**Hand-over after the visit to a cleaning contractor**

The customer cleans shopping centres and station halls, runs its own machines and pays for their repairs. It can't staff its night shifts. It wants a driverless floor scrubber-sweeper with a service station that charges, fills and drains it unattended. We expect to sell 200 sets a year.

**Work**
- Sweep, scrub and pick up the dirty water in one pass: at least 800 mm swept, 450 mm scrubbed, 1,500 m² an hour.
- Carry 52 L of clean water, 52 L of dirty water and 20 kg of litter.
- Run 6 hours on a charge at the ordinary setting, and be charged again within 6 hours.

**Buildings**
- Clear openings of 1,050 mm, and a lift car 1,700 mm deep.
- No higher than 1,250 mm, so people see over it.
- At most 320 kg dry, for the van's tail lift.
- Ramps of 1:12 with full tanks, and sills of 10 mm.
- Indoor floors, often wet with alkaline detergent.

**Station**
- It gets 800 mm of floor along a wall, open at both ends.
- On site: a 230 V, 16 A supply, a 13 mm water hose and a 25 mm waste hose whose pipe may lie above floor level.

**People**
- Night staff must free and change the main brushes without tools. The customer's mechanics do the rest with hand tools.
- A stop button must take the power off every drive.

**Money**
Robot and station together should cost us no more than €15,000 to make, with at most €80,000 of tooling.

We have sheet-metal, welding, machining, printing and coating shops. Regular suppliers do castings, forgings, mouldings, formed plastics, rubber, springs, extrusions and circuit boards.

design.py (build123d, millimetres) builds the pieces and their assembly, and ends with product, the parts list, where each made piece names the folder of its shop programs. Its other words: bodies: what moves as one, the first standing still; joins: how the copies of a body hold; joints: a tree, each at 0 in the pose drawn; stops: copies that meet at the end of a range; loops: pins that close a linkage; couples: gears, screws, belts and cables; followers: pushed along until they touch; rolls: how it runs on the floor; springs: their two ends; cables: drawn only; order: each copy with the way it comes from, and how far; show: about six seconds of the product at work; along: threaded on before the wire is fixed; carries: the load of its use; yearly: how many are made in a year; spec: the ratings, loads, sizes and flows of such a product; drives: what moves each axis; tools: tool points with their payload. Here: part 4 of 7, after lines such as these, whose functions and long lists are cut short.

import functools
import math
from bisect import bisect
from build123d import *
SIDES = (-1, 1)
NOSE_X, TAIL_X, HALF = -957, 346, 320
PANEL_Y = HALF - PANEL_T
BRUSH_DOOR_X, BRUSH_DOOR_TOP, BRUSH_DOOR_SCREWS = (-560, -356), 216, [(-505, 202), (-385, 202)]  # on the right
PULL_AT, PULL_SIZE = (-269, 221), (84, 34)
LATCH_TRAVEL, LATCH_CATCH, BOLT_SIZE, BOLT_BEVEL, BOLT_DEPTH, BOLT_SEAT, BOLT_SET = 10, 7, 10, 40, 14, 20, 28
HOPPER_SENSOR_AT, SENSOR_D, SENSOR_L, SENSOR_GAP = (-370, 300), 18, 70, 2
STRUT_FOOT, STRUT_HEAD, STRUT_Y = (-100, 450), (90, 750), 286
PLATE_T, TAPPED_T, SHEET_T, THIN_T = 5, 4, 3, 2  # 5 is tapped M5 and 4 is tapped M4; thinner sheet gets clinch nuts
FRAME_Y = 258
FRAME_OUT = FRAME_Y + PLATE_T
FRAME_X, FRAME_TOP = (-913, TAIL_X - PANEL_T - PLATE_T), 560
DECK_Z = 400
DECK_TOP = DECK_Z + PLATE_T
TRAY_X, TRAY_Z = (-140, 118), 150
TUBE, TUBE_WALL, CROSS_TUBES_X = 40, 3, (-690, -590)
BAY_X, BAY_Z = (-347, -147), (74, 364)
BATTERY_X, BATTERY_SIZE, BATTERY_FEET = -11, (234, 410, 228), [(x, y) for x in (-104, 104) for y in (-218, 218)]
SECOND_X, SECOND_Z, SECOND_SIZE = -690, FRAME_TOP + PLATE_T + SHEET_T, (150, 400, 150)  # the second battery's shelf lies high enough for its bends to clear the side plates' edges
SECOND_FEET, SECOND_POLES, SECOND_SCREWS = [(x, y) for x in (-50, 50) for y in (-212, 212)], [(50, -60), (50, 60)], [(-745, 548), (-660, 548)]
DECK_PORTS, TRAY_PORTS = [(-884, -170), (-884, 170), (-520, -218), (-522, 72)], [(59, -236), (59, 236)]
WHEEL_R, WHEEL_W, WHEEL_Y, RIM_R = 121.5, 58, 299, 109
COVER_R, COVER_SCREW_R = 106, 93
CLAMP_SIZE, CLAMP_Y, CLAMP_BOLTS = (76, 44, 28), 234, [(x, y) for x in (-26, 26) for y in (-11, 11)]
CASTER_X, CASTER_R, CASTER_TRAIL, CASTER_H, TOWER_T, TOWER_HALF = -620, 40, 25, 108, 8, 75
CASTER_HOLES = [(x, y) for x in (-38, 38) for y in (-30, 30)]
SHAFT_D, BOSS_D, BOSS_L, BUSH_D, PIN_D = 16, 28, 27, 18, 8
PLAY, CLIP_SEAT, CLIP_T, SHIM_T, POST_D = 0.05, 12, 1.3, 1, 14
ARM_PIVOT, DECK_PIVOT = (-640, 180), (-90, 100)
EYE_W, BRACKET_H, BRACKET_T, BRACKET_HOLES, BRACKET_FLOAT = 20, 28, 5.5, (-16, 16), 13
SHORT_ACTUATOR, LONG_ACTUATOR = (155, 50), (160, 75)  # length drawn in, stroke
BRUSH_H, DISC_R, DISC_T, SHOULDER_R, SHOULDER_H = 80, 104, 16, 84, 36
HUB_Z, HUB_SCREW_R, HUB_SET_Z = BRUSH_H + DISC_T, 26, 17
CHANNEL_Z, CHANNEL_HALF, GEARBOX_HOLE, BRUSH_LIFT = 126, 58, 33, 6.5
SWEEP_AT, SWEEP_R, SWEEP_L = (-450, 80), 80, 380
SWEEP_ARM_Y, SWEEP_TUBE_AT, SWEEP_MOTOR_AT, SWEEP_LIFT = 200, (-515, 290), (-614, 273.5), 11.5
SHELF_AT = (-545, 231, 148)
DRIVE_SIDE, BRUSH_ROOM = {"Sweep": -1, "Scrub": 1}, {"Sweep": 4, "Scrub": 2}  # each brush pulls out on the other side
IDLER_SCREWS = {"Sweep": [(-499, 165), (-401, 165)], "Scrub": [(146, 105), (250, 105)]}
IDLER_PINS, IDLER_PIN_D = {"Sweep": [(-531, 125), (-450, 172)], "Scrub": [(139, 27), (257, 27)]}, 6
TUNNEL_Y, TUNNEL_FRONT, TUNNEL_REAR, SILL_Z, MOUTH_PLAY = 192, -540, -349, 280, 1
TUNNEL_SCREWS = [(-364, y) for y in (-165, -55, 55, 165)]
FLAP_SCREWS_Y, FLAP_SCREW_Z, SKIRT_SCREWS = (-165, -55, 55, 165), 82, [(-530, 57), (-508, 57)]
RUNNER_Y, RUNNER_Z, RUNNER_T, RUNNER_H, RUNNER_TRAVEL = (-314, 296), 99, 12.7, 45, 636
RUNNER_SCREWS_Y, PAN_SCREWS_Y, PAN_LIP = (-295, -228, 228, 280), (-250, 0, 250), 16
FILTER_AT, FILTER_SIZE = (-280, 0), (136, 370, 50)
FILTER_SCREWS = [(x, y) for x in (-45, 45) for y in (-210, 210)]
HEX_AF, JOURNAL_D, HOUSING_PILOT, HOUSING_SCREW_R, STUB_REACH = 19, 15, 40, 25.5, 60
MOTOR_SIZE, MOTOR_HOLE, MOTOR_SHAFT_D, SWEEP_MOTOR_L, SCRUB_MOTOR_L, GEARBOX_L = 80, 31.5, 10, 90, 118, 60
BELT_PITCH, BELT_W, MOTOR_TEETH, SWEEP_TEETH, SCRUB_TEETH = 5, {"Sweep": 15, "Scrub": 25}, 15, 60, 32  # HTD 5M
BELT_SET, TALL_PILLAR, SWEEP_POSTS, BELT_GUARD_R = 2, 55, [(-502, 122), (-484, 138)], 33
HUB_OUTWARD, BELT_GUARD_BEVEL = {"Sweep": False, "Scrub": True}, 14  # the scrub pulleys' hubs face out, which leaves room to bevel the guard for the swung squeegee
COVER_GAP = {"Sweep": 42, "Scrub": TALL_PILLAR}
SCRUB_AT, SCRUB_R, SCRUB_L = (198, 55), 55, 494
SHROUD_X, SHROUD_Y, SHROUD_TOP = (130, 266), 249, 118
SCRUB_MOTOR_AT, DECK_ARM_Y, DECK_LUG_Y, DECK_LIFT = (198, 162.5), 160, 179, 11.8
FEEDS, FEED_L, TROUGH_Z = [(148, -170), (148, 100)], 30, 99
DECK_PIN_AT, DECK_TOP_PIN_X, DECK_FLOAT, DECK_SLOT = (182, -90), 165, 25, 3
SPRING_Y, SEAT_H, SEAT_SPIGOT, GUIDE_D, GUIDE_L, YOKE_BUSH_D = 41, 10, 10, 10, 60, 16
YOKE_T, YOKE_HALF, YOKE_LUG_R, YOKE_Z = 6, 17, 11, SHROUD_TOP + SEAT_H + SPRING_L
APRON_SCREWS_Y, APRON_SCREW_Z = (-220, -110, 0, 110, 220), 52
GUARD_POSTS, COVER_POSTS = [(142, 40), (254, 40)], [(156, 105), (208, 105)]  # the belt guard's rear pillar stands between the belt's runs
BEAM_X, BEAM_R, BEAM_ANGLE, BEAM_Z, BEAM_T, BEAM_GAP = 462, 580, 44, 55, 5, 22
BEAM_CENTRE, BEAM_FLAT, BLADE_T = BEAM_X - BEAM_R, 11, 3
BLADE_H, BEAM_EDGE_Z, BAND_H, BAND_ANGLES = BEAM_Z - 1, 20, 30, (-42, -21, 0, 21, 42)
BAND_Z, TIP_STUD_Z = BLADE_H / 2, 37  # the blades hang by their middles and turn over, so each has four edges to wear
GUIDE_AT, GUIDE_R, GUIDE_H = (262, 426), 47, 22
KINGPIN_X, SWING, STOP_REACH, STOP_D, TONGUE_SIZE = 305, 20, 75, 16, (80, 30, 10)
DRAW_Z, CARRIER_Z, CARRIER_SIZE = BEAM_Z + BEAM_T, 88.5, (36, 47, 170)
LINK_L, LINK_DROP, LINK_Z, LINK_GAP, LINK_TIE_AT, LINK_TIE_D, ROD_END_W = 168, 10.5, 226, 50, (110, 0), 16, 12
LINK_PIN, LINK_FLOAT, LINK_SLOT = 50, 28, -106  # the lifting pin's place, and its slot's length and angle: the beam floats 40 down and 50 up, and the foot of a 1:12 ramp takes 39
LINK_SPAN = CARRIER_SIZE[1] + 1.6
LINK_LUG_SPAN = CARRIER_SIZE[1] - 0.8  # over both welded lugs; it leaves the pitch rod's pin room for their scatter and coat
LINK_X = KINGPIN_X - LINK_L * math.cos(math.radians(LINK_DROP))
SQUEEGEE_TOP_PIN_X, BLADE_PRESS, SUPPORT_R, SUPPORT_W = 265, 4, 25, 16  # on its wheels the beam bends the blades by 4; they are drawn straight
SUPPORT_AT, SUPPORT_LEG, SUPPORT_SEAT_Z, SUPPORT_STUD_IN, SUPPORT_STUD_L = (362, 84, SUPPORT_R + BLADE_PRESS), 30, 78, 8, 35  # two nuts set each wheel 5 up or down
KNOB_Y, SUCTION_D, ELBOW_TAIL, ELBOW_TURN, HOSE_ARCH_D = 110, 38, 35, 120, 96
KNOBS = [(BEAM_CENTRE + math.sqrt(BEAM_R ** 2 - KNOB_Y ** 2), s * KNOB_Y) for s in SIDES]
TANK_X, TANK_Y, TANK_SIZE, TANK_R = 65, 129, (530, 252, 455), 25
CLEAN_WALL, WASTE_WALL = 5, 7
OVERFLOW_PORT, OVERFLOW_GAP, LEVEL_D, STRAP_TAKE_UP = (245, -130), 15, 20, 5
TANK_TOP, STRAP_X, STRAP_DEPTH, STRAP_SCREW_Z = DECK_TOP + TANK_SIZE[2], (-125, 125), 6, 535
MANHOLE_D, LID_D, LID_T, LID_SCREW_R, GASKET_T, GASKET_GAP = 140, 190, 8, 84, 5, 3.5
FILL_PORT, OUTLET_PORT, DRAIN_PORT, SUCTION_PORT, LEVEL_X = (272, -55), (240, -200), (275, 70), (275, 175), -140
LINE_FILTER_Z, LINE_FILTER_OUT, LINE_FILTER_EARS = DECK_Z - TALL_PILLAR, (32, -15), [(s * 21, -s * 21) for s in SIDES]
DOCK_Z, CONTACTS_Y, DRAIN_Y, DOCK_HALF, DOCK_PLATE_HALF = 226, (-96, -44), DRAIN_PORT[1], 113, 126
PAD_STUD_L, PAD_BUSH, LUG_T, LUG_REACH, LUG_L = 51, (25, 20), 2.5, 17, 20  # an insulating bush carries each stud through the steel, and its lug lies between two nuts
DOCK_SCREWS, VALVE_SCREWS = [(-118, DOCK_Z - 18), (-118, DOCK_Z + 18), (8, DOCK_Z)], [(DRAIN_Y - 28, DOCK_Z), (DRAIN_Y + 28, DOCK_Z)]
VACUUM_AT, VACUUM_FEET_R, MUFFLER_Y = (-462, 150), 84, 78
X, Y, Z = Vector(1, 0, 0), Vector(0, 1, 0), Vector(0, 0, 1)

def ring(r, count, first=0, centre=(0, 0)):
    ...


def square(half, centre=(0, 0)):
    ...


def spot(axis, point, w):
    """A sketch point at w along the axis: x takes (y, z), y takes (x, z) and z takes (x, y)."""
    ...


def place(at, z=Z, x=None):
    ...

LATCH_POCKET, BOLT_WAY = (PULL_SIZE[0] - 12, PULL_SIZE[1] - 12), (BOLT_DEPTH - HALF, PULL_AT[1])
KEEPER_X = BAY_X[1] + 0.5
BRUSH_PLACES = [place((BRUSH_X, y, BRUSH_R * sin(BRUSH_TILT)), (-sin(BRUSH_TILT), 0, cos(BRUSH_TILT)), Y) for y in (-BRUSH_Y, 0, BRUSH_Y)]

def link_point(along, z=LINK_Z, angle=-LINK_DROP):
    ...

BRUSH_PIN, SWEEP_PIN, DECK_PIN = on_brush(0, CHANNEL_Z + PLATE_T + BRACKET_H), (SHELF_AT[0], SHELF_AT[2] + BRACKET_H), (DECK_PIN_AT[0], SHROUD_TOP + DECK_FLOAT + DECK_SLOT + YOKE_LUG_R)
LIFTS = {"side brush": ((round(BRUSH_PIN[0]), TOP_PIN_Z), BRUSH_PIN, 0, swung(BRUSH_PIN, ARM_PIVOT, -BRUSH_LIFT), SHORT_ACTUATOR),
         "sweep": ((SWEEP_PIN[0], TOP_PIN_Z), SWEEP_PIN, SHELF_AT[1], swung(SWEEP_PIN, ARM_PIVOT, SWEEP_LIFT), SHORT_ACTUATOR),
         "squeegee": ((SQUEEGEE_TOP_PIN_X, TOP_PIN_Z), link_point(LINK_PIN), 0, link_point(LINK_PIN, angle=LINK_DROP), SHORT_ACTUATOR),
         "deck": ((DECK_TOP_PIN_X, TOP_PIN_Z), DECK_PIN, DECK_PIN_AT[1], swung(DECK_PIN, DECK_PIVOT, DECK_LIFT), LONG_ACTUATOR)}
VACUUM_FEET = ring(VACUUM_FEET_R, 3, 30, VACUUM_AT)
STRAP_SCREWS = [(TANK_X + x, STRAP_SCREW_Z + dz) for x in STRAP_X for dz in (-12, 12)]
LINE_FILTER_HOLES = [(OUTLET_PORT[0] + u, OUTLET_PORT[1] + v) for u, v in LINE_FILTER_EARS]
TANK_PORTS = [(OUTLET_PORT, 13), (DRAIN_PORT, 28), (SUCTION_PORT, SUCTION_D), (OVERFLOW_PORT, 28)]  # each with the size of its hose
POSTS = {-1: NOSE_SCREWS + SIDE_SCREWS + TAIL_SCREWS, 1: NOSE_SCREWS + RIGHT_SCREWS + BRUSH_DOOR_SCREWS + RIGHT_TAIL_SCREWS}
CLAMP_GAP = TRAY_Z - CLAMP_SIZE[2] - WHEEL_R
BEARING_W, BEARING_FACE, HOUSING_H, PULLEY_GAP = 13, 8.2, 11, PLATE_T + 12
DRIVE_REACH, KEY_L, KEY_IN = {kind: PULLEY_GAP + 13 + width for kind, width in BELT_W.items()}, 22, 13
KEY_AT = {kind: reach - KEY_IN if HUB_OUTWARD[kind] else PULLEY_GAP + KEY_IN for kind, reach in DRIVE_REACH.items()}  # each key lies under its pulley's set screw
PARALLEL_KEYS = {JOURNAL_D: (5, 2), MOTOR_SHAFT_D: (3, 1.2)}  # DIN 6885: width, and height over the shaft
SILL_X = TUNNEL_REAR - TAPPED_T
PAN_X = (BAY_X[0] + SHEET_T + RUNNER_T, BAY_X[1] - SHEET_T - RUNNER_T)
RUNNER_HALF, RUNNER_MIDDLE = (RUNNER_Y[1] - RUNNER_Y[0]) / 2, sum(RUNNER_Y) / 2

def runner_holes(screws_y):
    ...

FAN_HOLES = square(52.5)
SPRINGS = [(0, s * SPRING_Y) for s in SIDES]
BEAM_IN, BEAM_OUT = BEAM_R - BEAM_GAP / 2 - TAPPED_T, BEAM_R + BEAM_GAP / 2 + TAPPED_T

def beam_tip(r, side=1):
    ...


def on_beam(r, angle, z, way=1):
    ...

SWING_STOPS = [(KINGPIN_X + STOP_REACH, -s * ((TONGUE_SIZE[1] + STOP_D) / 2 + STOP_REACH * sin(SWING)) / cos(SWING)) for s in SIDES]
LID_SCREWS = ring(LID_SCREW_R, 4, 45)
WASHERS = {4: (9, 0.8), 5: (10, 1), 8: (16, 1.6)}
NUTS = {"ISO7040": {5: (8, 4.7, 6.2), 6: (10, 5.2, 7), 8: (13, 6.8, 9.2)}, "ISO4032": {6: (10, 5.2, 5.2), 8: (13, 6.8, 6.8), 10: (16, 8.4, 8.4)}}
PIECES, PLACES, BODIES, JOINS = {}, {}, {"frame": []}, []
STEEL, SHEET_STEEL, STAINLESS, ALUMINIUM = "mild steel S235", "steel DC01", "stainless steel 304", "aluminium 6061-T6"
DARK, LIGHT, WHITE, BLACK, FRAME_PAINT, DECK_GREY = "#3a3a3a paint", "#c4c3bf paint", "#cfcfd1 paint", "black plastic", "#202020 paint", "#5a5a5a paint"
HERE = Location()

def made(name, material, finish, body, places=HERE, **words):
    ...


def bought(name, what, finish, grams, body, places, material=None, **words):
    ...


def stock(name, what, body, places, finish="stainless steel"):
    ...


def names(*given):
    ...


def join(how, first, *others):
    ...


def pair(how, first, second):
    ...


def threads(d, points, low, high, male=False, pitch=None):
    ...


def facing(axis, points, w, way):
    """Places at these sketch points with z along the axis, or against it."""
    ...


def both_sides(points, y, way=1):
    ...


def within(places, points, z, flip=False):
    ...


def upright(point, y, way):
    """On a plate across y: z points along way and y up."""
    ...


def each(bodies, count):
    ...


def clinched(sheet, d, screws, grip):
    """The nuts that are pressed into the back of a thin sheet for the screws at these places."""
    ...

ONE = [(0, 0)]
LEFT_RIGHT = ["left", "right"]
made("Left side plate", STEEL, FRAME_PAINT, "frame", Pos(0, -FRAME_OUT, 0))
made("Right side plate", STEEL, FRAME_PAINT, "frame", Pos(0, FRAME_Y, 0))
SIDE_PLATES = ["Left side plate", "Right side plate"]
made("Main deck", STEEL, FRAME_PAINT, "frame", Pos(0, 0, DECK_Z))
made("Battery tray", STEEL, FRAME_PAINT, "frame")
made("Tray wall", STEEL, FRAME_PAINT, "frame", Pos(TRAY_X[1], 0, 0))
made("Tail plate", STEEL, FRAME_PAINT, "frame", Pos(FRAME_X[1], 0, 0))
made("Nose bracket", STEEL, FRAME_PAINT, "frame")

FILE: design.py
made("Cross tube", STEEL, FRAME_PAINT, "frame", [Pos(x, 0, DECK_Z - TUBE / 2) for x in CROSS_TUBES_X])
made("Tower wall", STEEL, FRAME_PAINT, "frame", [Pos(0, -TOWER_HALF, 0), Pos(0, TOWER_HALF - TOWER_T, 0)])
made("Caster seat", STEEL, FRAME_PAINT, "frame", Pos(CASTER_X, 0, CASTER_H))
made("Hopper rail", STEEL, FRAME_PAINT, "frame", [Pos(x, 0, 0) for x in (BAY_X[0], BAY_X[1] - SHEET_T)])
made("Hopper collar", STEEL, FRAME_PAINT, "frame")
made("Deck lug", STEEL, FRAME_PAINT, "frame", [Pos(spot("y", DECK_PIVOT, s * (DECK_LUG_Y + PLATE_T / 2))) for s in SIDES])
made("Link lug", STEEL, FRAME_PAINT, "frame", [Pos(LINK_X, s * (LINK_LUG_SPAN - PLATE_T) / 2, LINK_Z) for s in SIDES])
made("Panel post", STEEL, FRAME_PAINT, "frame", [at for s in SIDES for at in facing("y", POSTS[s], s * FRAME_Y, s)])
made("Strut post", STEEL, FRAME_PAINT, "frame", both_sides([STRUT_FOOT], FRAME_Y))
for name in SIDE_PLATES:
    join("weld", name, "Main deck", "Battery tray", "Tray wall", "Tail plate", "Cross tube", "Hopper rail")
join("weld", "Main deck", "Battery tray", "Tail plate", "Nose bracket", "Cross tube", "Hopper collar")
join("weld", "Tower wall", "Cross tube", "Caster seat")
join("weld", "Battery tray", "Deck lug")
join("weld", "Tray wall", "Battery tray", "Main deck", "Link lug")
JOINS += [[name, f"{SIDE_PLATES[at.position.Y > 0]}-1", "weld"] for kind in ("Panel post", "Strut post") for name, at in zip(names(kind), PLACES[kind])]
bought("Grommet", "cable grommet 32 x 26", "black rubber", 4, "frame", facing("z", DECK_PORTS, DECK_Z, 1) + facing("z", TRAY_PORTS, TRAY_Z, 1), "rubber")
JOINS += [[a, b, "snap"] for a, b in zip(names("Grommet"), ["Main deck-1"] * 4 + ["Battery tray-1"] * 2)]
bought("Window trim", "rubber edge trim for 5 mm plate, cut to length", "black rubber", 14, "frame", [PLACES[name][0] for name in SIDE_PLATES], "rubber")
JOINS += [[trim, plate, "snap"] for trim, plate in zip(names("Window trim"), names(*SIDE_PLATES))]  # edge trims are strips pushed onto the edge, drawn as closed rings

# Wheels and caster
WHEELS, HUB_MOTOR = [f"{side} wheel" for side in LEFT_RIGHT], "geared hub servo motor 24 V 400 W, 80 rpm, 40 N m, with encoder and a spring brake of 60 N m at the wheel"
WHEEL_PLACES = [upright((0, WHEEL_R), s * WHEEL_Y, s) for s in SIDES]
bought("Hub motor stator", HUB_MOTOR, "steel", 4600, "frame", WHEEL_PLACES, "steel")
bought("Hub motor rotor", HUB_MOTOR, "#5c5c5c paint", 2900, WHEELS, WHEEL_PLACES, "aluminium", threads=threads(4, ring(COVER_SCREW_R, 8, 6), 17, 27))
bought("Tyre", "bonded polyurethane tyre 243 x 58", "#a0a0a0 plastic", 560, WHEELS, WHEEL_PLACES, "polyurethane")
bought("Hub cover", "hub motor end cover 212", "#707070 paint", 400, WHEELS, within(WHEEL_PLACES, ONE, 27), "aluminium")
stock("Hub cover screw", "ISO7380 M4x10", each(WHEELS, 8), within(WHEEL_PLACES, ring(COVER_SCREW_R, 8, 6), 29.5), "blackened steel")
pair("glue", "Tyre", "Hub motor rotor")
made("Axle clamp", ALUMINIUM, "aluminium", "frame", [place((0, s * CLAMP_Y, WHEEL_R - way * CLAMP_GAP), Z * way, X) for way in SIDES for s in SIDES])
CLAMP_POINTS = [(x, s * CLAMP_Y + y) for s in SIDES for x, y in CLAMP_BOLTS]
stock("Axle bolt", "ISO4762 M8x75", "frame", facing("z", CLAMP_POINTS, WHEEL_R - CLAMP_GAP - CLAMP_SIZE[2], -1))
stock("Axle nut", "ISO7040 M8", "frame", facing("z", CLAMP_POINTS, TRAY_Z + PLATE_T, 1))
CASTER, CASTER_PLACE = "stainless swivel caster 80 x 38, 300 kg, with ball race", Pos(CASTER_X, 0, 0)
bought("Caster plate", CASTER, "stainless steel", 420, "frame", CASTER_PLACE, "stainless steel")
bought("Caster fork", CASTER, FRAME_PAINT, 380, "caster fork", CASTER_PLACE, "stainless steel")
bought("Caster wheel", CASTER, BLACK, 450, "caster wheel", upright((CASTER_X + CASTER_TRAIL, CASTER_R), 0, 1), "polyurethane")
stock("Caster screw", "ISO7380 M8x12", "frame", within([CASTER_PLACE], CASTER_HOLES, CASTER_H - 4, True))

# Pivots
ARM_BOSSES = both_sides([ARM_PIVOT], SWEEP_ARM_Y) + both_sides([ARM_PIVOT], FRAME_Y - BOSS_L - 2)
WET_BOSSES = both_sides([DECK_PIVOT], DECK_LUG_Y - BOSS_L - SHIM_T - 1.5) + facing("z", [(KINGPIN_X, 0)], DRAW_Z + BOSS_L, -1)
BOSS_BODIES = each(["sweep arm", "side brush arm", "deck"], 2) + ["squeegee"]
made("Pivot boss", STEEL, FRAME_PAINT, BOSS_BODIES[:4], ARM_BOSSES)
made("Stainless boss", STAINLESS, DECK_GREY, BOSS_BODIES[4:], WET_BOSSES)
bought("Flanged bush", "polymer flanged bush 16 x 18 x 27", "#d8c98a plastic", 3, BOSS_BODIES, ARM_BOSSES + WET_BOSSES, "PA6")
JOINS += [[a, b, "press"] for a, b in zip(names("Flanged bush"), names("Pivot boss", "Stainless boss"))]  # the bushes are sold oversize for an H7 seat and drawn as fitted
made("Arm shaft", "stainless steel 303", "stainless steel", "frame", facing("y", [ARM_PIVOT], 0, 1))
made("Deck shaft", "stainless steel 303", "stainless steel", "frame", facing("y", [DECK_PIVOT], 0, 1))
stock("Shaft clip", "DIN6799 12", "frame", [place(spot("y", at, s * (half + SHIM_T + 0.32)), Y * s, Z) for at, half in ((ARM_PIVOT, FRAME_OUT), (DECK_PIVOT, DECK_LUG_Y + PLATE_T)) for s in SIDES])
bought("Shaft shim", "shim ring DIN 988 16 x 22 x 1", "stainless steel", 1.4, "frame",  # thinner or thicker ones take up the weldments' scatter
       both_sides([ARM_PIVOT], FRAME_OUT) + both_sides([DECK_PIVOT], DECK_LUG_Y + PLATE_T) + both_sides([DECK_PIVOT], DECK_LUG_Y - SHIM_T), "stainless steel")

# Lift actuators
LIFTED = {"side brush": "side brush arm", "sweep": "sweep arm", "squeegee": "lower link", "deck": "deck yoke"}
CASE_PLACES = {name: place(spot("y", top, y), way := spot("y", low, y) - spot("y", top, y), way.cross(-Y if name in ("sweep", "squeegee") else Y)) for name, (top, low, y, *_) in LIFTS.items()}
ROD_PLACES = {name: place(spot("y", low, y), way := spot("y", top, y) - spot("y", low, y), way.cross(Y)) for name, (top, low, y, *_) in LIFTS.items()}
for kind, lifts, size in (("Actuator", list(LIFTS)[:3], SHORT_ACTUATOR), ("Deck actuator", ["deck"], LONG_ACTUATOR)):
    what = f"linear actuator 24 V 40 W, 1000 N, 10 mm/s, stroke {size[1]}, self-locking, with potentiometer and limit switches"
    bought(f"{kind} case", what, "aluminium", 750, [f"{n} actuator" for n in lifts], [CASE_PLACES[n] for n in lifts], "aluminium")
    bought(f"{kind} rod", what, "stainless steel", 150, [f"{n} rod" for n in lifts], [ROD_PLACES[n] for n in lifts], "stainless steel")
BRACKETS = [place((top[0], y, DECK_Z), -Z, X) for top, _, y, *_ in LIFTS.values()]
BRACKETS += [BRUSH_PLACES[1] * Pos(0, 0, CHANNEL_Z + PLATE_T) * Rot(0, 0, 90), Pos(SHELF_AT)]
BRACKET_BODIES = ["frame"] * 4 + ["side brush arm", "sweep arm"]
bought("Actuator bracket", "actuator mounting bracket 20 x 8", "zinc steel", 65, BRACKET_BODIES[:4], BRACKETS[:4], "steel")
bought("Slotted bracket", f"actuator mounting bracket 20 x 8 with a slot of {BRACKET_FLOAT}", "zinc steel", 60, BRACKET_BODIES[4:], BRACKETS[4:], "steel")
stock("Bracket screw", "ISO7380 M5x10", each(BRACKET_BODIES, 2), within(BRACKETS, [(u, 0) for u in BRACKET_HOLES], BRACKET_T))
SHORT_GRIP, LONG_GRIP, YOKE_GRIP, LINK_Y = EYE_W + 7, LINK_SPAN + 2 * PLATE_T + 0.4, 2 * (YOKE_HALF + TAPPED_T) + 0.4, (LINK_SPAN + PLATE_T) / 2
SHORT_PINS = [place((at * Pos(0, 0, BRACKET_H)).position + (way := Y if at.position.Y > 1 else -Y) * (SHORT_GRIP / 2), way, X) for at in BRACKETS]
LINK_PINS = [link_point(along, LINK_Z + k * LINK_GAP) for along in (0, LINK_L) for k in (0, 1)] + [link_point(LINK_PIN)]
PITCH_ROD_Y, LONG_PIN_BODIES = (CARRIER_SIZE[1] + ROD_END_W) / 2, ["frame", "frame", "carrier", "carrier", "lower link"]
LONG_PINS = [place(spot("y", p, -(CARRIER_SIZE[1] if k % 2 else LONG_GRIP) / 2), -Y, Z) for k, p in enumerate(LINK_PINS)]
bought("Clevis pin", f"hardened clevis pin 8 x {SHORT_GRIP + 3} with groove, zinc-nickel plated", "zinc steel", 14, BRACKET_BODIES, SHORT_PINS, "steel")
bought("Link pin", f"hardened clevis pin 8 x {LONG_GRIP + 3:g} with groove, zinc-nickel plated", "zinc steel", 25, LONG_PIN_BODIES, LONG_PINS, "steel")
YOKE_PIN = place(spot("y", DECK_PIN, DECK_PIN_AT[1] - YOKE_GRIP / 2), -Y, X)
bought("Yoke pin", f"hardened clevis pin 8 x {YOKE_GRIP + 3:g} with groove, zinc-nickel plated", "zinc steel", 19, "deck yoke", YOKE_PIN, "steel")
stock("Pin clip", "DIN6799 6", BRACKET_BODIES + LONG_PIN_BODIES + ["deck yoke"],
      [at for pins, grip in ((SHORT_PINS, SHORT_GRIP), (LONG_PINS, LONG_GRIP), ([YOKE_PIN], YOKE_GRIP)) for at in within(pins, ONE, -grip - 0.92)])

# Side brushes
BRUSHES, BRUSH_AXES = [f"{side} side brush" for side in LEFT_RIGHT], BRUSH_PLACES[::2]
GEARMOTOR, SIDE_BRUSH = "brushless geared motor 24 V 60 W, 30:1, with Hall encoder", "side brush 440, nylon bristles on a polypropylene disc"
made("Brush channel", STEEL, FRAME_PAINT, "side brush arm", BRUSH_PLACES[1] * Pos(0, 0, CHANNEL_Z))
made("Brush arm", STEEL, FRAME_PAINT, "side brush arm", [Pos(0, s * (FRAME_Y - 2 - BOSS_L / 2), 0) for s in SIDES])
join("weld", "Brush channel", "Brush arm")
JOINS += [[f"Brush arm-{k}", f"Pivot boss-{k + 2}", "weld"] for k in (1, 2)]
bought("Gearmotor case", GEARMOTOR, FRAME_PAINT, 2100, "side brush arm", within(BRUSH_AXES, ONE, CHANNEL_Z + PLATE_T), "aluminium", threads=threads(6, square(GEARBOX_HOLE), 0, 12))
bought("Gearmotor shaft", GEARMOTOR, "steel", 200, BRUSHES, within(BRUSH_AXES, ONE, CHANNEL_Z + PLATE_T), "steel")
stock("Gearmotor screw", "ISO7380 M6x16", "side brush arm", within(BRUSH_AXES, square(GEARBOX_HOLE), CHANNEL_Z, True))
made("Brush hub", ALUMINIUM, FRAME_PAINT, BRUSHES, within(BRUSH_AXES, ONE, HUB_Z))
stock("Hub set screw", "ISO4026 M6x10", BRUSHES, [at * place((16.5, 0, HUB_Z + HUB_SET_Z), X) for at in BRUSH_AXES])
bought("Brush disc", SIDE_BRUSH, BLACK, 560, BRUSHES, BRUSH_AXES, "PP")
bought("Bristle cone", SIDE_BRUSH, "#484848 plastic", 520, BRUSHES, BRUSH_AXES, "nylon bristles")
stock("Brush screw", "ISO7380 M6x16", each(BRUSHES, 3), within(BRUSH_AXES, ring(HUB_SCREW_R, 3, 60), BRUSH_H + 10, True))

# Sweep and scrub rollers: each brush sits on a drive stub, and an idler plate that two thumb screws hold carries its other end
ROLLERS = {"Sweep": (SWEEP_AT, SWEEP_ARM_Y, SWEEP_MOTOR_AT, "sweep arm", 700), "Scrub": (SCRUB_AT, SHROUD_Y, SCRUB_MOTOR_AT, "deck", 375)}
CARRIERS, SPINDLES, ROTORS = ["sweep arm", "deck"], ["sweep roller", "scrub roller"], ["sweep rotor", "scrub rotor"]
SPINDLE_PLACES = [upright(at, 0, DRIVE_SIDE[kind]) for kind, (at, *_) in ROLLERS.items()]
HOUSINGS = [upright(at, s * (y + plates * PLATE_T), s) for kind, (at, y, *_) in ROLLERS.items() for s, plates in ((DRIVE_SIDE[kind], 1), (-DRIVE_SIDE[kind], 2))]
MOTORS = [upright(motor_at, DRIVE_SIDE[kind] * y, DRIVE_SIDE[kind]) for kind, (_, y, motor_at, *_) in ROLLERS.items()]


def set_screw_thread(bore):
    return [{"male": False, "d": 5, "pitch": 0.8, "from": [bore / 2 + PARALLEL_KEYS[bore][1], 0, 5], "to": [bore / 2 + 7, 0, 5]}]


def on_idlers(points, plates):
    """Places on both idler sides, so many plates out from the arm's or deck end's inner face."""
    return [at for kind, (_, y, *_) in ROLLERS.items() for at in facing("y", points[kind], -DRIVE_SIDE[kind] * (y + plates * PLATE_T), -DRIVE_SIDE[kind])]


ROLLER_MOTORS = [("brushless motor 24 V 200 W, 3000 rpm, frame 80, with Hall encoder", 1500, 500),
                 ("brushless geared motor 24 V 500 W, 2000 rpm, planetary 3:1, frame 80, shaft 15, with Hall encoder", 3200, 1300)]
for (kind, (_, y, _, carrier, belt_length)), (what, case_grams, rotor_grams), rotor, motor in zip(ROLLERS.items(), ROLLER_MOTORS, ROTORS, MOTORS):
    s, wide = DRIVE_SIDE[kind], BELT_W[kind]
    bought(f"{kind} motor case", what, FRAME_PAINT, case_grams, carrier, motor, "aluminium", threads=threads(5, square(MOTOR_HOLE), -10, 0))
    bought(f"{kind} motor rotor", what, "steel", rotor_grams, rotor, motor, "steel")
    bought(f"{kind} belt", "high-torque " * (kind == "Scrub") + f"toothed belt HTD 5M-{belt_length}, {wide} wide", "black rubber", belt_length * wide // 270, carrier, Pos(0, s * (y + PULLEY_GAP + (1.5 if HUB_OUTWARD[kind] else 11.5) + wide / 2) - wide / 2, 0), "rubber")
PULLEY_SEATS = [Pos(0, 0, DRIVE_REACH[kind]) * Rot(180, 0, 0) if HUB_OUTWARD[kind] else Pos(0, 0, PULLEY_GAP) for kind in ROLLERS]
STUB_ROOTS = within(HOUSINGS[::2], ONE, -PLATE_T)
ON_STUBS, ON_MOTORS = ([at * seat for at, seat in zip(roots, PULLEY_SEATS)] for roots in (STUB_ROOTS, MOTORS))
PULLEYS = {"Sweep pulley": (SWEEP_TEETH, JOURNAL_D, BELT_W["Sweep"]), "Motor pulley": (MOTOR_TEETH, MOTOR_SHAFT_D, BELT_W["Sweep"]), "Scrub pulley": (SCRUB_TEETH, JOURNAL_D, BELT_W["Scrub"])}
BELT_PULLEYS = {"Sweep": ["Motor pulley-1", "Sweep pulley-1"], "Scrub": ["Scrub pulley-2", "Scrub pulley-1"]}
for name, grams, bodies, places in (("Sweep pulley", 300, SPINDLES[0], ON_STUBS[0]), ("Motor pulley", 30, ROTORS[0], ON_MOTORS[0]), ("Scrub pulley", 150, [SPINDLES[1], ROTORS[1]], [ON_STUBS[1], ON_MOTORS[1]])):
    teeth, bore, wide = PULLEYS[name]
    bought(name, f"timing pulley HTD 5M, {teeth} teeth, {wide} wide", "aluminium", grams, bodies, places, "aluminium", threads=set_screw_thread(bore))
made("Drive stub", "stainless steel 303", "stainless steel", SPINDLES[0], HOUSINGS[0])
made("Scrub stub", "stainless steel 303", "stainless steel", SPINDLES[1], HOUSINGS[2])
made("Idler stub", "stainless steel 303", "stainless steel", SPINDLES, HOUSINGS[1::2])
bought("Pulley key", f"parallel key DIN 6885 A 5 x 5 x {KEY_L}", "stainless steel", 4, SPINDLES, [at * Pos(0, 0, KEY_AT[kind]) for at, kind in zip(STUB_ROOTS, ROLLERS)], "stainless steel")
bought("Sweep brush", "roller brush 160 x 380, nylon, hexagon sockets 19", BLACK, 1900, "sweep roller", SPINDLE_PLACES[0], "nylon bristles")
bought("Scrub brush", "scrub roller 110 x 494, nylon, hexagon sockets 19", "#24242c plastic", 1700, "scrub roller", SPINDLE_PLACES[1], "nylon bristles")
stock("Pulley set screw", "ISO4026 M5x6", SPINDLES + ROTORS,
      [at * place((d / 2 + PARALLEL_KEYS[d][1] + 6, 0, 5), X) for d, at in zip((JOURNAL_D, JOURNAL_D, MOTOR_SHAFT_D, JOURNAL_D), ON_STUBS + ON_MOTORS)])
stock("Motor screw", "ISO7380 M5x12", each(CARRIERS, 4), within(MOTORS, square(MOTOR_HOLE), PLATE_T))
made("Bearing housing", ALUMINIUM, FRAME_PAINT, each(CARRIERS, 2), HOUSINGS)
for name, grams, bodies in (("Bearing outer ring", 29, CARRIERS), ("Bearing inner ring", 15, SPINDLES)):  # two rows, so a stub stands square with the brush out
    bought(name, "double-row ball bearing 3002-2RS", "steel", grams, each(bodies, 2), within(HOUSINGS, ONE, BEARING_FACE - BEARING_W), "steel")
stock("Housing screw", "ISO7380 M5x10", each(CARRIERS, 6), within(HOUSINGS, ring(HOUSING_SCREW_R, 3, 90), 5))
pair("press", "Bearing outer ring", "Bearing housing")
JOINS += [[ring_, stub, "press"] for ring_, stub in zip(names("Bearing inner ring"), ("Drive stub-1", "Idler stub-1", "Scrub stub-1", "Idler stub-2"))]
made("Sweep idler plate", STEEL, FRAME_PAINT, "sweep arm", Pos(0, SWEEP_ARM_Y + PLATE_T, 0))
made("Scrub idler plate", STAINLESS, DECK_GREY, "deck", Pos(0, -SHROUD_Y - 2 * PLATE_T, 0))
bought("Idler pin", "stainless half-length grooved pin ISO 8745 6 x 12", "stainless steel", 2.6, each(CARRIERS, 2), on_idlers(IDLER_PINS, 1), "stainless steel")
JOINS += [[pin, plate, "press"] for pin, plate in zip(names("Idler pin"), each(["Right sweep arm-1", "Left deck end-1"], 2))]
bought("Brush thumb screw", "knurled thumb screw DIN 464 M5 x 10", "blackened steel", 18, each(CARRIERS + ["frame"], 2), on_idlers(IDLER_SCREWS, 2) + facing("y", BRUSH_DOOR_SCREWS, HALF, 1),
       "stainless steel", threads=threads(5, ONE, -10, 0, True))
made("Left sweep arm", STEEL, FRAME_PAINT, "sweep arm", Pos(0, -SWEEP_ARM_Y - PLATE_T, 0))
made("Right sweep arm", STEEL, FRAME_PAINT, "sweep arm", Pos(0, SWEEP_ARM_Y, 0))
made("Sweep tube", STEEL, FRAME_PAINT, "sweep arm", facing("y", [SWEEP_TUBE_AT], -SWEEP_ARM_Y, 1))
made("Actuator shelf", STEEL, FRAME_PAINT, "sweep arm", Pos(SHELF_AT))
join("weld", "Left sweep arm", "Sweep tube", "Pivot boss-1")
join("weld", "Right sweep arm", "Sweep tube", "Actuator shelf", "Pivot boss-2")

# Tunnel, hopper and dust filter
RUBBER, SHEET_ALUMINIUM = "rubber NBR", "aluminium 5052-H32"
made("Tunnel wall", STEEL, FRAME_PAINT, "frame")
made("Tunnel cheek", STEEL, FRAME_PAINT, "frame", Pos(0, -TUNNEL_Y - TAPPED_T / 2, 0))
made("Open cheek", STEEL, FRAME_PAINT, "frame", Pos(0, TUNNEL_Y + TAPPED_T / 2, 0))
made("Tunnel sill", STEEL, FRAME_PAINT, "frame", Pos(TUNNEL_REAR, 0, 0))
for name in ("Tunnel cheek", "Open cheek"):
    join("weld", name, "Tunnel wall", "Tunnel sill")
made("Mouth seal", "felt", "#404040 felt", "frame", Pos(TUNNEL_REAR, 0, 0))
bought("Rim seal", "self-adhesive edge seal with felt lip for 2 mm sheet, cut to length", "black rubber", 40, "frame", HERE, "felt")
join("glue", "Tunnel sill", "Mouth seal")
join("glue", "Hopper collar", "Rim seal")
stock("Tunnel screw", "ISO7380 M4x10", "frame", facing("z", TUNNEL_SCREWS, DECK_TOP, 1))
made("Front flap", RUBBER, "black rubber", "frame", Pos(TUNNEL_FRONT, 0, 0))
made("Rear flap", RUBBER, "black rubber", "frame", Pos(SILL_X, 0, 0))
made("Flap strip", STAINLESS, "stainless steel", "frame", [Pos(x - BLADE_T, 0, FLAP_SCREW_Z) for x in (TUNNEL_FRONT, SILL_X)])
stock("Flap screw", "ISO7380 M4x10", "frame", [at for x in (TUNNEL_FRONT, SILL_X) for at in facing("x", [(y, FLAP_SCREW_Z) for y in FLAP_SCREWS_Y], x - BLADE_T - THIN_T, -1)])
SKIRTS_Y, SKIRT_BODIES = (-TUNNEL_Y - TAPPED_T - BLADE_T / 2, SWEEP_ARM_Y + 2 * PLATE_T + BLADE_T / 2), ["frame", "sweep arm"]
made("Side skirt", RUBBER, "black rubber", SKIRT_BODIES, [Pos(0, y, 0) for y in SKIRTS_Y])
stock("Skirt washer", "ISO7089 M4", each(SKIRT_BODIES, 2), [at for s, y in zip(SIDES, SKIRTS_Y) for at in facing("y", SKIRT_SCREWS, y + s * BLADE_T / 2, s)])
stock("Skirt screw", "ISO7380 M4x8", each(SKIRT_BODIES, 2), within(PLACES["Skirt washer"], ONE, WASHERS[4][1]))
for name in ("Hopper tray", "Hopper front", "Hopper back"):  # 2.5 kg with its door, so under 23 kg when full
    made(name, SHEET_ALUMINIUM, DARK, "hopper")
made("Hopper door", SHEET_ALUMINIUM, DARK, "hopper", Pos(0, -HALF, 0))
LATCH, LATCH_PLACE = f"flush sliding slam latch 94 x 34, snap-in, spring 15 N, travel {LATCH_TRAVEL}, for a square bolt of {BOLT_SIZE}", upright(PULL_AT, -HALF, -1)
bought("Latch body", LATCH, BLACK, 22, "hopper", LATCH_PLACE, "PA6")
bought("Latch slide", LATCH, BLACK, 60, "hopper latch", LATCH_PLACE, "zinc",
       threads=[{"male": False, "d": 5, "pitch": 0.8, "from": [BOLT_SET, BOLT_SIZE / 2, -BOLT_DEPTH], "to": [BOLT_SET, LATCH_POCKET[1] / 2, -BOLT_DEPTH]}])
made("Latch bolt", STAINLESS, "stainless steel", "hopper latch", Pos(PULL_AT[0] + BOLT_SEAT, *BOLT_WAY))
stock("Latch set screw", "ISO4026 M5x6", "hopper latch", LATCH_PLACE * place((BOLT_SET, BOLT_SIZE / 2 + 6, -BOLT_DEPTH), Y))
made("Latch keeper", STEEL, FRAME_PAINT, "frame", Pos(KEEPER_X, 0, 0))
join("weld", "Left side plate", "Latch keeper")
bought("Hopper sensor", f"inductive safety sensor M{SENSOR_D} x {SENSOR_L}, 24 V, two channels, 4 mm on aluminium", "nickel", 70, "frame", facing("y", [HOPPER_SENSOR_AT], SENSOR_GAP - PANEL_Y, 1), "brass",
       threads=threads(SENSOR_D, ONE, 0, SENSOR_L, True, 1))
bought("Sensor nut", f"flat lock nut M{SENSOR_D} x 1", "nickel", 6, "frame", facing("y", [HOPPER_SENSOR_AT], -FRAME_OUT, -1) + facing("y", [HOPPER_SENSOR_AT], -FRAME_Y, 1), "brass",
       threads=threads(SENSOR_D, ONE, 0, 4, pitch=1))
join("weld", "Hopper tray", "Hopper front", "Hopper back")
join("weld", "Hopper door", "Hopper front", "Hopper back")
join("snap", "Hopper door", "Latch body")
RUNNER = f"stainless telescopic ball runner 610 x 45, travel {RUNNER_TRAVEL}, 45 kg a pair, with end stops and a hold-in detent of 10 N"
RUNNER_PLACES = [place((x + s * RUNNER_T, RUNNER_MIDDLE, RUNNER_Z), -Y, -X * s) for x, s in zip(PAN_X, SIDES)]
across = lambda screws_y, low, high: [{"male": False, "d": 4, "pitch": 0.7, "from": [low, v, z], "to": [high, v, z]} for v, z in runner_holes(screws_y)]
bought("Runner outer", RUNNER, "stainless steel", 400, "frame", RUNNER_PLACES, "stainless steel", threads=across(RUNNER_SCREWS_Y, 0, 3))
bought("Runner middle", RUNNER, "stainless steel", 350, ["front runner", "rear runner"], RUNNER_PLACES, "stainless steel")
bought("Runner inner", RUNNER, "stainless steel", 250, "hopper", RUNNER_PLACES, "stainless steel", threads=across(PAN_SCREWS_Y, 5.1, RUNNER_T))
made("Hopper pan", STEEL, FRAME_PAINT, "hopper")
join("rests", "Hopper tray", "Hopper pan")
stock("Runner screw", "ISO7380 M4x6", "frame", [at for x, s in zip(BAY_X, SIDES) for at in facing("x", [(y, RUNNER_Z) for y in RUNNER_SCREWS_Y], x, s)])
stock("Pan screw", "ISO7380 M4x8", "hopper", [at for x, s in zip(PAN_X, SIDES) for at in facing("x", [(y, RUNNER_Z) for y in PAN_SCREWS_Y], x - s * THIN_T, -s)])
FILTER_PLACE, FAN_Z = Pos(*FILTER_AT, DECK_TOP), FILTER_SIZE[2] - 4 + SHEET_T
bought("Dust filter", "pleated polyester panel filter 136 x 368 x 48 with 6 mm foam gasket", "white plastic", 650, "frame", FILTER_PLACE, "PP")  # drawn with the gasket squeezed to 4
made("Filter hood", STEEL, FRAME_PAINT, "frame", FILTER_PLACE)
made("Filter end", STEEL, FRAME_PAINT, "frame", [FILTER_PLACE * Pos(s * (FILTER_SIZE[0] / 2 + 2), 0, 0) for s in SIDES])
join("weld", "Filter hood", "Filter end")
stock("Filter screw", "ISO7380 M5x8", "frame", within([FILTER_PLACE], FILTER_SCREWS, SHEET_T))
bought("Dust fan", "brushless blower 24 V 60 W", BLACK, 700, "frame", within([FILTER_PLACE], ONE, FAN_Z), "PA6")
stock("Fan screw", "ISO7380 M4x10", "frame", within([FILTER_PLACE], FAN_HOLES, FAN_Z + 4))
clinched("Filter hood-1", 4, PLACES["Fan screw"], 4 + SHEET_T)

# Scrub deck
END_Y, IDLER_Y, GUARD_GAP = SHROUD_Y + PLATE_T, SHROUD_Y + 2 * PLATE_T, 12
made("Scrub shroud", STAINLESS, DECK_GREY, "deck")
made("Left deck end", STAINLESS, DECK_GREY, "deck", Pos(0, -END_Y, 0))
made("Right deck end", STAINLESS, DECK_GREY, "deck", Pos(0, SHROUD_Y, 0))
made("Deck arm", STAINLESS, DECK_GREY, "deck", [Pos(0, s * (DECK_ARM_Y + PLATE_T / 2), 0) for s in SIDES])
join("weld", "Scrub shroud", "Left deck end", "Right deck end", "Deck arm")
pair("weld", "Deck arm", "Stainless boss")
made("Deck apron", RUBBER, "black rubber", "deck", Pos(SHROUD_X[0], 0, 0))
made("Apron strip", STAINLESS, FRAME_PAINT, "deck", Pos(SHROUD_X[0] - BLADE_T, 0, APRON_SCREW_Z))
stock("Apron screw", "ISO7380 M4x10", "deck", facing("x", [(y, APRON_SCREW_Z) for y in APRON_SCREWS_Y], SHROUD_X[0] - BLADE_T - THIN_T, -1), "blackened steel")
COVER_BODIES, COVER_PILLARS = each(CARRIERS, 2), facing("y", SWEEP_POSTS, -SWEEP_ARM_Y - PLATE_T, -1) + facing("y", COVER_POSTS, END_Y, 1)
LINE_FILTER_POSTS = facing("z", LINE_FILTER_HOLES, DECK_Z, -1)
for name, bodies, places, gap in (("Short pillar", "deck", facing("y", GUARD_POSTS, -IDLER_Y, -1), GUARD_GAP), ("Long pillar", "sweep arm", COVER_PILLARS[:2], COVER_GAP["Sweep"]),
                                  ("Tall pillar", each(["deck", "frame"], 2), COVER_PILLARS[2:] + LINE_FILTER_POSTS, TALL_PILLAR)):
    bought(name, f"hexagon standoff M5 x {gap}, male-female", "stainless steel", gap // 2, bodies, places, "stainless steel", threads=threads(5, ONE, -PLATE_T, 0, True) + threads(5, ONE, gap - 11, gap))
made("Deck guard", STAINLESS, DECK_GREY, "deck", Pos(0, -IDLER_Y - GUARD_GAP, 0))
made("Deck skirt", RUBBER, "#606060 rubber", "deck", Pos(0, -IDLER_Y - GUARD_GAP - THIN_T, 0))
made("Belt guard", "PA12", BLACK, "deck", Pos(0, END_Y + COVER_GAP["Scrub"], 0))
made("Sweep guard", "PA12", BLACK, "sweep arm", Pos(0, -SWEEP_ARM_Y - PLATE_T - COVER_GAP["Sweep"], 0))
stock("Guard washer", "ISO7089 M5", "deck", within(PLACES["Short pillar"], ONE, GUARD_GAP + THIN_T + BLADE_T))
stock("Guard screw", "ISO7380 M5x12", COVER_BODIES + ["deck"] * 2, [at * Pos(0, 0, COVER_GAP[kind] + SHEET_T) for at, kind in zip(COVER_PILLARS, each(ROLLERS, 2))] + within(PLACES["Guard washer"], ONE, WASHERS[5][1]))
made("Drip trough", STAINLESS, "stainless steel", "deck", Pos(SHROUD_X[0] + TAPPED_T, 0, TROUGH_Z))
made("Feed stub", STAINLESS, "stainless steel", "deck", facing("z", FEEDS, SHROUD_TOP - TAPPED_T - 3, 1))
SEATS, YOKE_PLACE = within([Pos(*DECK_PIN_AT, SHROUD_TOP)], SPRINGS, 0), Pos(*DECK_PIN_AT, YOKE_Z)
made("Spring seat", STAINLESS, DECK_GREY, "deck", SEATS)
made("Deck spring", STAINLESS, "stainless steel", "deck", within(SEATS, ONE, SEAT_H))
bought("Guide screw", f"shoulder screw ISO 7379 {GUIDE_D} x {GUIDE_L}, M8", "stainless steel", 50, "deck", within(SEATS, ONE, SEAT_H + SEAT_SPIGOT + GUIDE_L), "stainless steel",
       threads=threads(8, ONE, -GUIDE_L - 13, -GUIDE_L, True))
made("Deck yoke", STAINLESS, "stainless steel", "deck yoke", YOKE_PLACE)
made("Yoke lug", STAINLESS, "stainless steel", "deck yoke", [Pos(spot("y", DECK_PIN, DECK_PIN_AT[1] + s * (YOKE_HALF + TAPPED_T / 2))) for s in SIDES])
bought("Yoke bush", "flanged bronze bush 10 x 16 x 20", "bronze", 20, "deck yoke", within([YOKE_PLACE], SPRINGS, YOKE_T), "sintered bronze")
bought("Yoke spacer", "nylon spacer 8.2 x 14 x 6.5", "white plastic", 1, "deck yoke", [place(spot("y", DECK_PIN, DECK_PIN_AT[1] + s * (EYE_W / 2 + 0.25)), Y * s) for s in SIDES], "PA6")
join("weld", "Deck yoke", "Yoke lug")
join("press", "Deck yoke", "Yoke bush")
join("weld", "Scrub shroud", "Drip trough", "Feed stub", "Spring seat")
join("weld", "Drip trough", "Left deck end", "Right deck end")

# Squeegee
for name in ("Beam front", "Beam rear"):
    made(name, STAINLESS, DECK_GREY, "squeegee")
made("Beam top", STAINLESS, DECK_GREY, "squeegee", Pos(0, 0, BEAM_Z))

TIPS = [Pos(*beam_tip(BEAM_R, s), 0) * Rot(0, 0, s * BEAM_ANGLE + 90 * (1 - s)) for s in SIDES]  # y runs out of the beam's end
made("Beam end", STAINLESS, DECK_GREY, "squeegee", within(TIPS, [(0, -SHEET_T / 2)], 0))
made("Tip flap", RUBBER, "black rubber", "squeegee", within(TIPS, [(0, -SHEET_T - BLADE_T / 2)], 0))
bought("Tip stud", "weld stud M5 x 12", "stainless steel", 1.8, "squeegee", [at * place((0, -SHEET_T, TIP_STUD_Z), -Y) for at in TIPS], "stainless steel", threads=threads(5, ONE, 1, 12, True))
pair("weld", "Beam end", "Tip stud")
stock("Tip washer", "ISO7089 M5", "squeegee", within(PLACES["Tip stud"], ONE, BLADE_T))
stock("Tip nut", "ISO7040 M5", "squeegee", within(PLACES["Tip washer"], ONE, WASHERS[5][1]))
bought("Suction elbow", "stainless weld elbow 38 x 1.5, 90 degrees, R 38, with one long end", DECK_GREY, 130, "squeegee", Pos(BEAM_X, 0, DRAW_Z) * Rot(0, 0, ELBOW_TURN), STAINLESS)
bought("Beam stud", "weld stud M8 x 20", "stainless steel", 8, "squeegee", facing("z", KNOBS, DRAW_Z, 1), "stainless steel", threads=threads(8, ONE, 1, 20, True))
bought("Star knob", "star knob DIN 6336 40, M8, stainless insert", BLACK, 30, "squeegee", facing("z", KNOBS, DRAW_Z + BEAM_T, 1), "PA6", threads=threads(8, ONE, 0, 22))
made("Draw plate", STAINLESS, DECK_GREY, "squeegee", Pos(0, 0, DRAW_Z))
made("Swing stop", STAINLESS, DECK_GREY, "squeegee", facing("z", SWING_STOPS, DRAW_Z, 1))
made("Support lug", STAINLESS, DECK_GREY, "squeegee", [Pos(SUPPORT_AT[0], s * SUPPORT_AT[1], SUPPORT_AT[2]) * Rot(0, 0, 90 * (1 - s)) for s in SIDES])
SUPPORT_STUDS = [(SUPPORT_AT[0], s * (SUPPORT_AT[1] - SUPPORT_STUD_IN)) for s in SIDES]
bought("Support stud", f"weld stud M8 x {SUPPORT_STUD_L}", "stainless steel", 14, "squeegee", facing("z", SUPPORT_STUDS, DRAW_Z + BEAM_T, 1), "stainless steel", threads=threads(8, ONE, 1, SUPPORT_STUD_L, True))
stock("Setting nut", "ISO4032 M8", "squeegee", facing("z", SUPPORT_STUDS, SUPPORT_SEAT_Z - NUTS["ISO4032"][8][1], 1) + facing("z", SUPPORT_STUDS, SUPPORT_SEAT_Z + TAPPED_T, 1))
join("weld", "Beam top", "Beam front", "Beam rear", "Beam end", "Suction elbow", "Beam stud")
join("weld", "Draw plate", "Swing stop", "Support stud", "Stainless boss-3")
for name in ("Front blade", "Rear blade"):  # cut flat; the bands hold them to the beam's curve
    made(name, RUBBER, "#2c2c2c rubber", "squeegee")
for name in ("Front band", "Rear band"):
    made(name, STAINLESS, FRAME_PAINT, "squeegee")
stock("Band screw", "ISO7380 M4x10", "squeegee", [on_beam(r + way * (BLADE_T + THIN_T), angle, BAND_Z, way) for r, way in ((BEAM_IN, -1), (BEAM_OUT, 1)) for angle in BAND_ANGLES], "blackened steel")
GUIDES, SUPPORTS = [f"{side} guide roller" for side in LEFT_RIGHT], [f"{side} support wheel" for side in LEFT_RIGHT]
made("Guide roller", "acetal (POM)", "#808080 plastic", GUIDES, [Pos(GUIDE_AT[0], s * GUIDE_AT[1], DRAW_Z + 0.4) for s in SIDES])
made("Support wheel", "acetal (POM)", BLACK, SUPPORTS, [upright(SUPPORT_AT[::2], s * SUPPORT_AT[1], s) for s in SIDES])
SHOULDER_SCREW = dict(threads=threads(6, ONE, -27, -16, True))
bought("Roller screw", "shoulder screw ISO 7379 8 x 16, M6", "stainless steel", 14, "squeegee", within(PLACES["Guide roller"], ONE, 15.6), "stainless steel", **SHOULDER_SCREW)
stock("Roller nut", "ISO4032 M6", "squeegee", within(PLACES["Guide roller"], ONE, -0.4 - BEAM_T, True))
bought("Support screw", "shoulder screw ISO 7379 8 x 16, M6", "stainless steel", 14, "squeegee", within(PLACES["Support wheel"], ONE, -SUPPORT_W / 2, True), "stainless steel", **SHOULDER_SCREW)
stock("Support nut", "ISO7040 M6", "squeegee", within(PLACES["Support wheel"], ONE, SUPPORT_W / 2 + TAPPED_T))
made("Squeegee carrier", STAINLESS, "stainless steel", "carrier", Pos(KINGPIN_X, 0, CARRIER_Z))
made("Swing tongue", STAINLESS, "stainless steel", "carrier", Pos(KINGPIN_X + CARRIER_SIZE[0] / 2, 0, CARRIER_Z + TONGUE_SIZE[2] / 2))
join("weld", "Squeegee carrier", "Swing tongue")
bought("Kingpin", "shoulder screw ISO 7379 16 x 30, M12", "stainless steel", 100, "carrier", facing("z", [(KINGPIN_X, 0)], CARRIER_Z - 30, -1), "stainless steel", threads=threads(12, ONE, -48, -30, True))
bought("Thrust washer", "polymer thrust washer 16 x 28 x 1.2", "#d8c98a plastic", 1, "squeegee", Pos(KINGPIN_X, 0, DRAW_Z + BOSS_L), "PA6")
LINKS = ["lower link", "upper link"]
LINK_PLACES = [Pos(LINK_X, 0, LINK_Z + k * LINK_GAP) * Rot(0, LINK_DROP, 0) for k in (0, 1)]
made("Squeegee link", STAINLESS, "stainless steel", LINKS[0], within(LINK_PLACES[:1], [(0, s * LINK_Y) for s in SIDES], 0))
made("Link tie", STAINLESS, "stainless steel", LINKS[0], LINK_PLACES[0] * place(spot("y", LINK_TIE_AT, -LINK_SPAN / 2), Y))
join("weld", "Link tie", "Squeegee link")
bought("Pitch rod", f"stainless turnbuckle link M8 with two rod ends ISO 12240-4 K and lock nuts, {LINK_L - 5} to {LINK_L + 5} long", "stainless steel", 160, LINKS[1], LINK_PLACES[1] * Pos(0, PITCH_ROD_Y, 0), "stainless steel")
bought("Eye spacer", "nylon spacer 8.2 x 14 x 13.5", "white plastic", 2, "lower link", both_sides([link_point(LINK_PIN)], EYE_W / 2 + 0.25), "PA6")

# Tanks and water
TANKS = [Pos(TANK_X, s * TANK_Y, DECK_TOP + TANK_SIZE[2] / 2) for s in SIDES]
LID_PLACE = Pos(TANK_X, TANK_Y, TANK_TOP)
made("Clean tank", "HDPE", "white plastic", "frame", TANKS[0])
made("Waste tank", "HDPE", "#6a6e72 plastic", "frame", TANKS[1])
made("Tank strap", STEEL, FRAME_PAINT, "frame", [Pos(TANK_X + x, 0, 0) for x in STRAP_X])
stock("Strap screw", "ISO7380 M5x8", "frame", both_sides(STRAP_SCREWS, FRAME_OUT + SHEET_T))
SPIGOTS = {"Outlet spigot": ("spigot 13", "Clean tank", CLEAN_WALL), "Drain spigot": ("spigot 28", "Waste tank", WASTE_WALL),
           "Standpipe": ("standpipe 38", "Waste tank", TANK_SIZE[2] - WASTE_WALL - 16), "Overflow pipe": ("standpipe 28", "Clean tank", TANK_SIZE[2] - CLEAN_WALL - OVERFLOW_GAP)}
for (name, (what, shell, _)), (at, d) in zip(SPIGOTS.items(), TANK_PORTS):  # the overflow pipe is also the clean tank's vent
    bought(name, f"spin-weld tank {what}", "white plastic", d * d // 10, "frame", Pos(*at, DECK_TOP), "HDPE")
    join("weld", shell, name)
bought("Level switch", "float level switch 400, reed, two points, M20", BLACK, 60, "frame", [Pos(LEVEL_X, s * TANK_Y, TANK_TOP) for s in SIDES], "PP", threads=threads(LEVEL_D, ONE, -12, 0, True))
bought("Funnel seal", "tank grommet 36 x 44", "black rubber", 8, "frame", Pos(*FILL_PORT, TANK_TOP + 3), "rubber EPDM")
made("Fill funnel", "PA12", BLACK, "frame", PLACES["Funnel seal"])
join("snap", "Funnel seal", "Clean tank")
join("press", "Funnel seal", "Fill funnel")
bought("Line filter", "water line filter with shut-off cock, screw-off clear bowl, 50 mesh screen and hose tails 13", "clear", 110, "frame", Pos(*OUTLET_PORT, LINE_FILTER_Z), "PP")
stock("Line filter screw", "ISO7380 M5x12", "frame", within(PLACES["Line filter"], LINE_FILTER_EARS, -5, True))
bought("Lid insert", "closed-end knurled heat-set insert M5 x 12", "brass", 1.2, "frame", within([LID_PLACE], LID_SCREWS, 0), "brass", threads=threads(5, ONE, -10.5, 0))
made("Lid gasket", "foam", "black rubber", "frame", within([LID_PLACE], ONE, (GASKET_GAP - GASKET_T) / 2))  # closed-cell EPDM, squeezed by 30%
made("Tank lid", "acrylic", "clear", "frame", within([LID_PLACE], ONE, GASKET_GAP))
bought("Thumb screw", "knurled thumb screw DIN 464 M5 x 20", "stainless steel", 20, "frame", within([LID_PLACE], LID_SCREWS, GASKET_GAP + LID_T), "stainless steel", threads=threads(5, ONE, -20, 0, True))
bought("Float valve", "ball float shut-off with screen and 38 mm elbow", BLACK, 90, "frame", within([LID_PLACE], ONE, GASKET_GAP + LID_T), "PVC")
join("press", "Waste tank", "Lid insert")
join("glue", "Tank lid", "Float valve")
bought("Vacuum motor", "brushless bypass vacuum motor 24 V 400 W, 12 kPa, with speed-controlled driver and muffler", "zinc steel", 2900, "frame", Pos(*VACUUM_AT, DECK_TOP), "steel")
bought("Exhaust diffuser", "open-cell foam silencer sock 44 x 72", "black rubber", 8, "frame", Pos(VACUUM_AT[0], VACUUM_AT[1] + MUFFLER_Y, DECK_Z - 6), "foam")
join("press", "Vacuum motor", "Exhaust diffuser")
stock("Vacuum screw", "ISO7380 M5x10", "frame", facing("z", VACUUM_FEET, DECK_TOP + 5, 1))
bought("Drain valve", "motorised ball valve, bore 16, 24 V 5 W, closes unpowered in 3 s, with hand lever", "#50555c plastic", 650, "frame", place((FRAME_X[1], DRAIN_Y, DOCK_Z), X, Y), "PVC", threads=threads(5, [(y - DRAIN_Y, 0) for y, _ in VALVE_SCREWS], -8, 0))
made("Dock plate", "acetal (POM)", BLACK, "frame", Pos(TAIL_X, 0, 0))
stock("Dock screw", "ISO7380 M5x20", "frame", facing("x", DOCK_SCREWS, TAIL_X + 10, 1))
stock("Valve screw", "ISO7380 M5x25", "frame", facing("x", VALVE_SCREWS, TAIL_X + 10, 1))
CONTACTS = [(y, DOCK_Z) for y in CONTACTS_Y]
bought("Charge pad", "charging contact 34, silver-plated copper, 100 A, stud M8", "copper", 55, "frame", facing("x", CONTACTS, TAIL_X + 10, 1), "copper", threads=threads(8, ONE, -PAD_STUD_L, 0, True))
bought("Pad bush", f"insulating spacer 8.4 x {PAD_BUSH[0]} x {PAD_BUSH[1]}, glass-filled nylon", BLACK, 11, "frame", [place((TAIL_X, *at), -X, -Z) for at in CONTACTS], "PA6")
stock("Pad washer", "ISO7089 M8", "frame", within(PLACES["Pad bush"], ONE, PAD_BUSH[1]), "brass")
stock("Pad nut", "ISO4032 M8", "frame", within(PLACES["Pad washer"], ONE, WASHERS[8][1]), "brass")
bought("Pad lug", "angled tinned cable lug 16 mm2, M8", "nickel", 14, "frame", within(PLACES["Pad nut"], ONE, NUTS["ISO4032"][8][1]), "copper")
stock("Lug nut", "ISO4032 M8", "frame", within(PLACES["Pad lug"], ONE, LUG_T), "brass")

# Battery and electronics
BATTERY_PLACE = Pos(BATTERY_X, 0, TRAY_Z + PLATE_T)
bought("Battery", "LiFePO4 battery 25.6 V 200 Ah with management board, protection and thermistor", "#24364c paint", 45000, "frame", BATTERY_PLACE, "steel")
stock("Battery screw", "ISO7380 M6x20", "frame", within([BATTERY_PLACE], BATTERY_FEET, 4))
stock("Battery nut", "ISO7040 M6", "frame", within([BATTERY_PLACE], BATTERY_FEET, -PLATE_T, True))
SECOND_PLACE = Pos(SECOND_X, 0, SECOND_Z)
made("Battery shelf", STEEL, FRAME_PAINT, "frame")
stock("Shelf screw", "ISO7380 M5x8", "frame", both_sides(SECOND_SCREWS, FRAME_OUT + SHEET_T))
bought("Second battery", "LiFePO4 battery 25.6 V 80 Ah with management board, protection and thermistor, for parallel use", "#24364c paint", 18000, "frame", SECOND_PLACE, "steel")
stock("Second battery screw", "ISO7380 M5x10", "frame", within([SECOND_PLACE], SECOND_FEET, 4))
clinched("Battery shelf-1", 5, PLACES["Second battery screw"], 4 + SHEET_T)
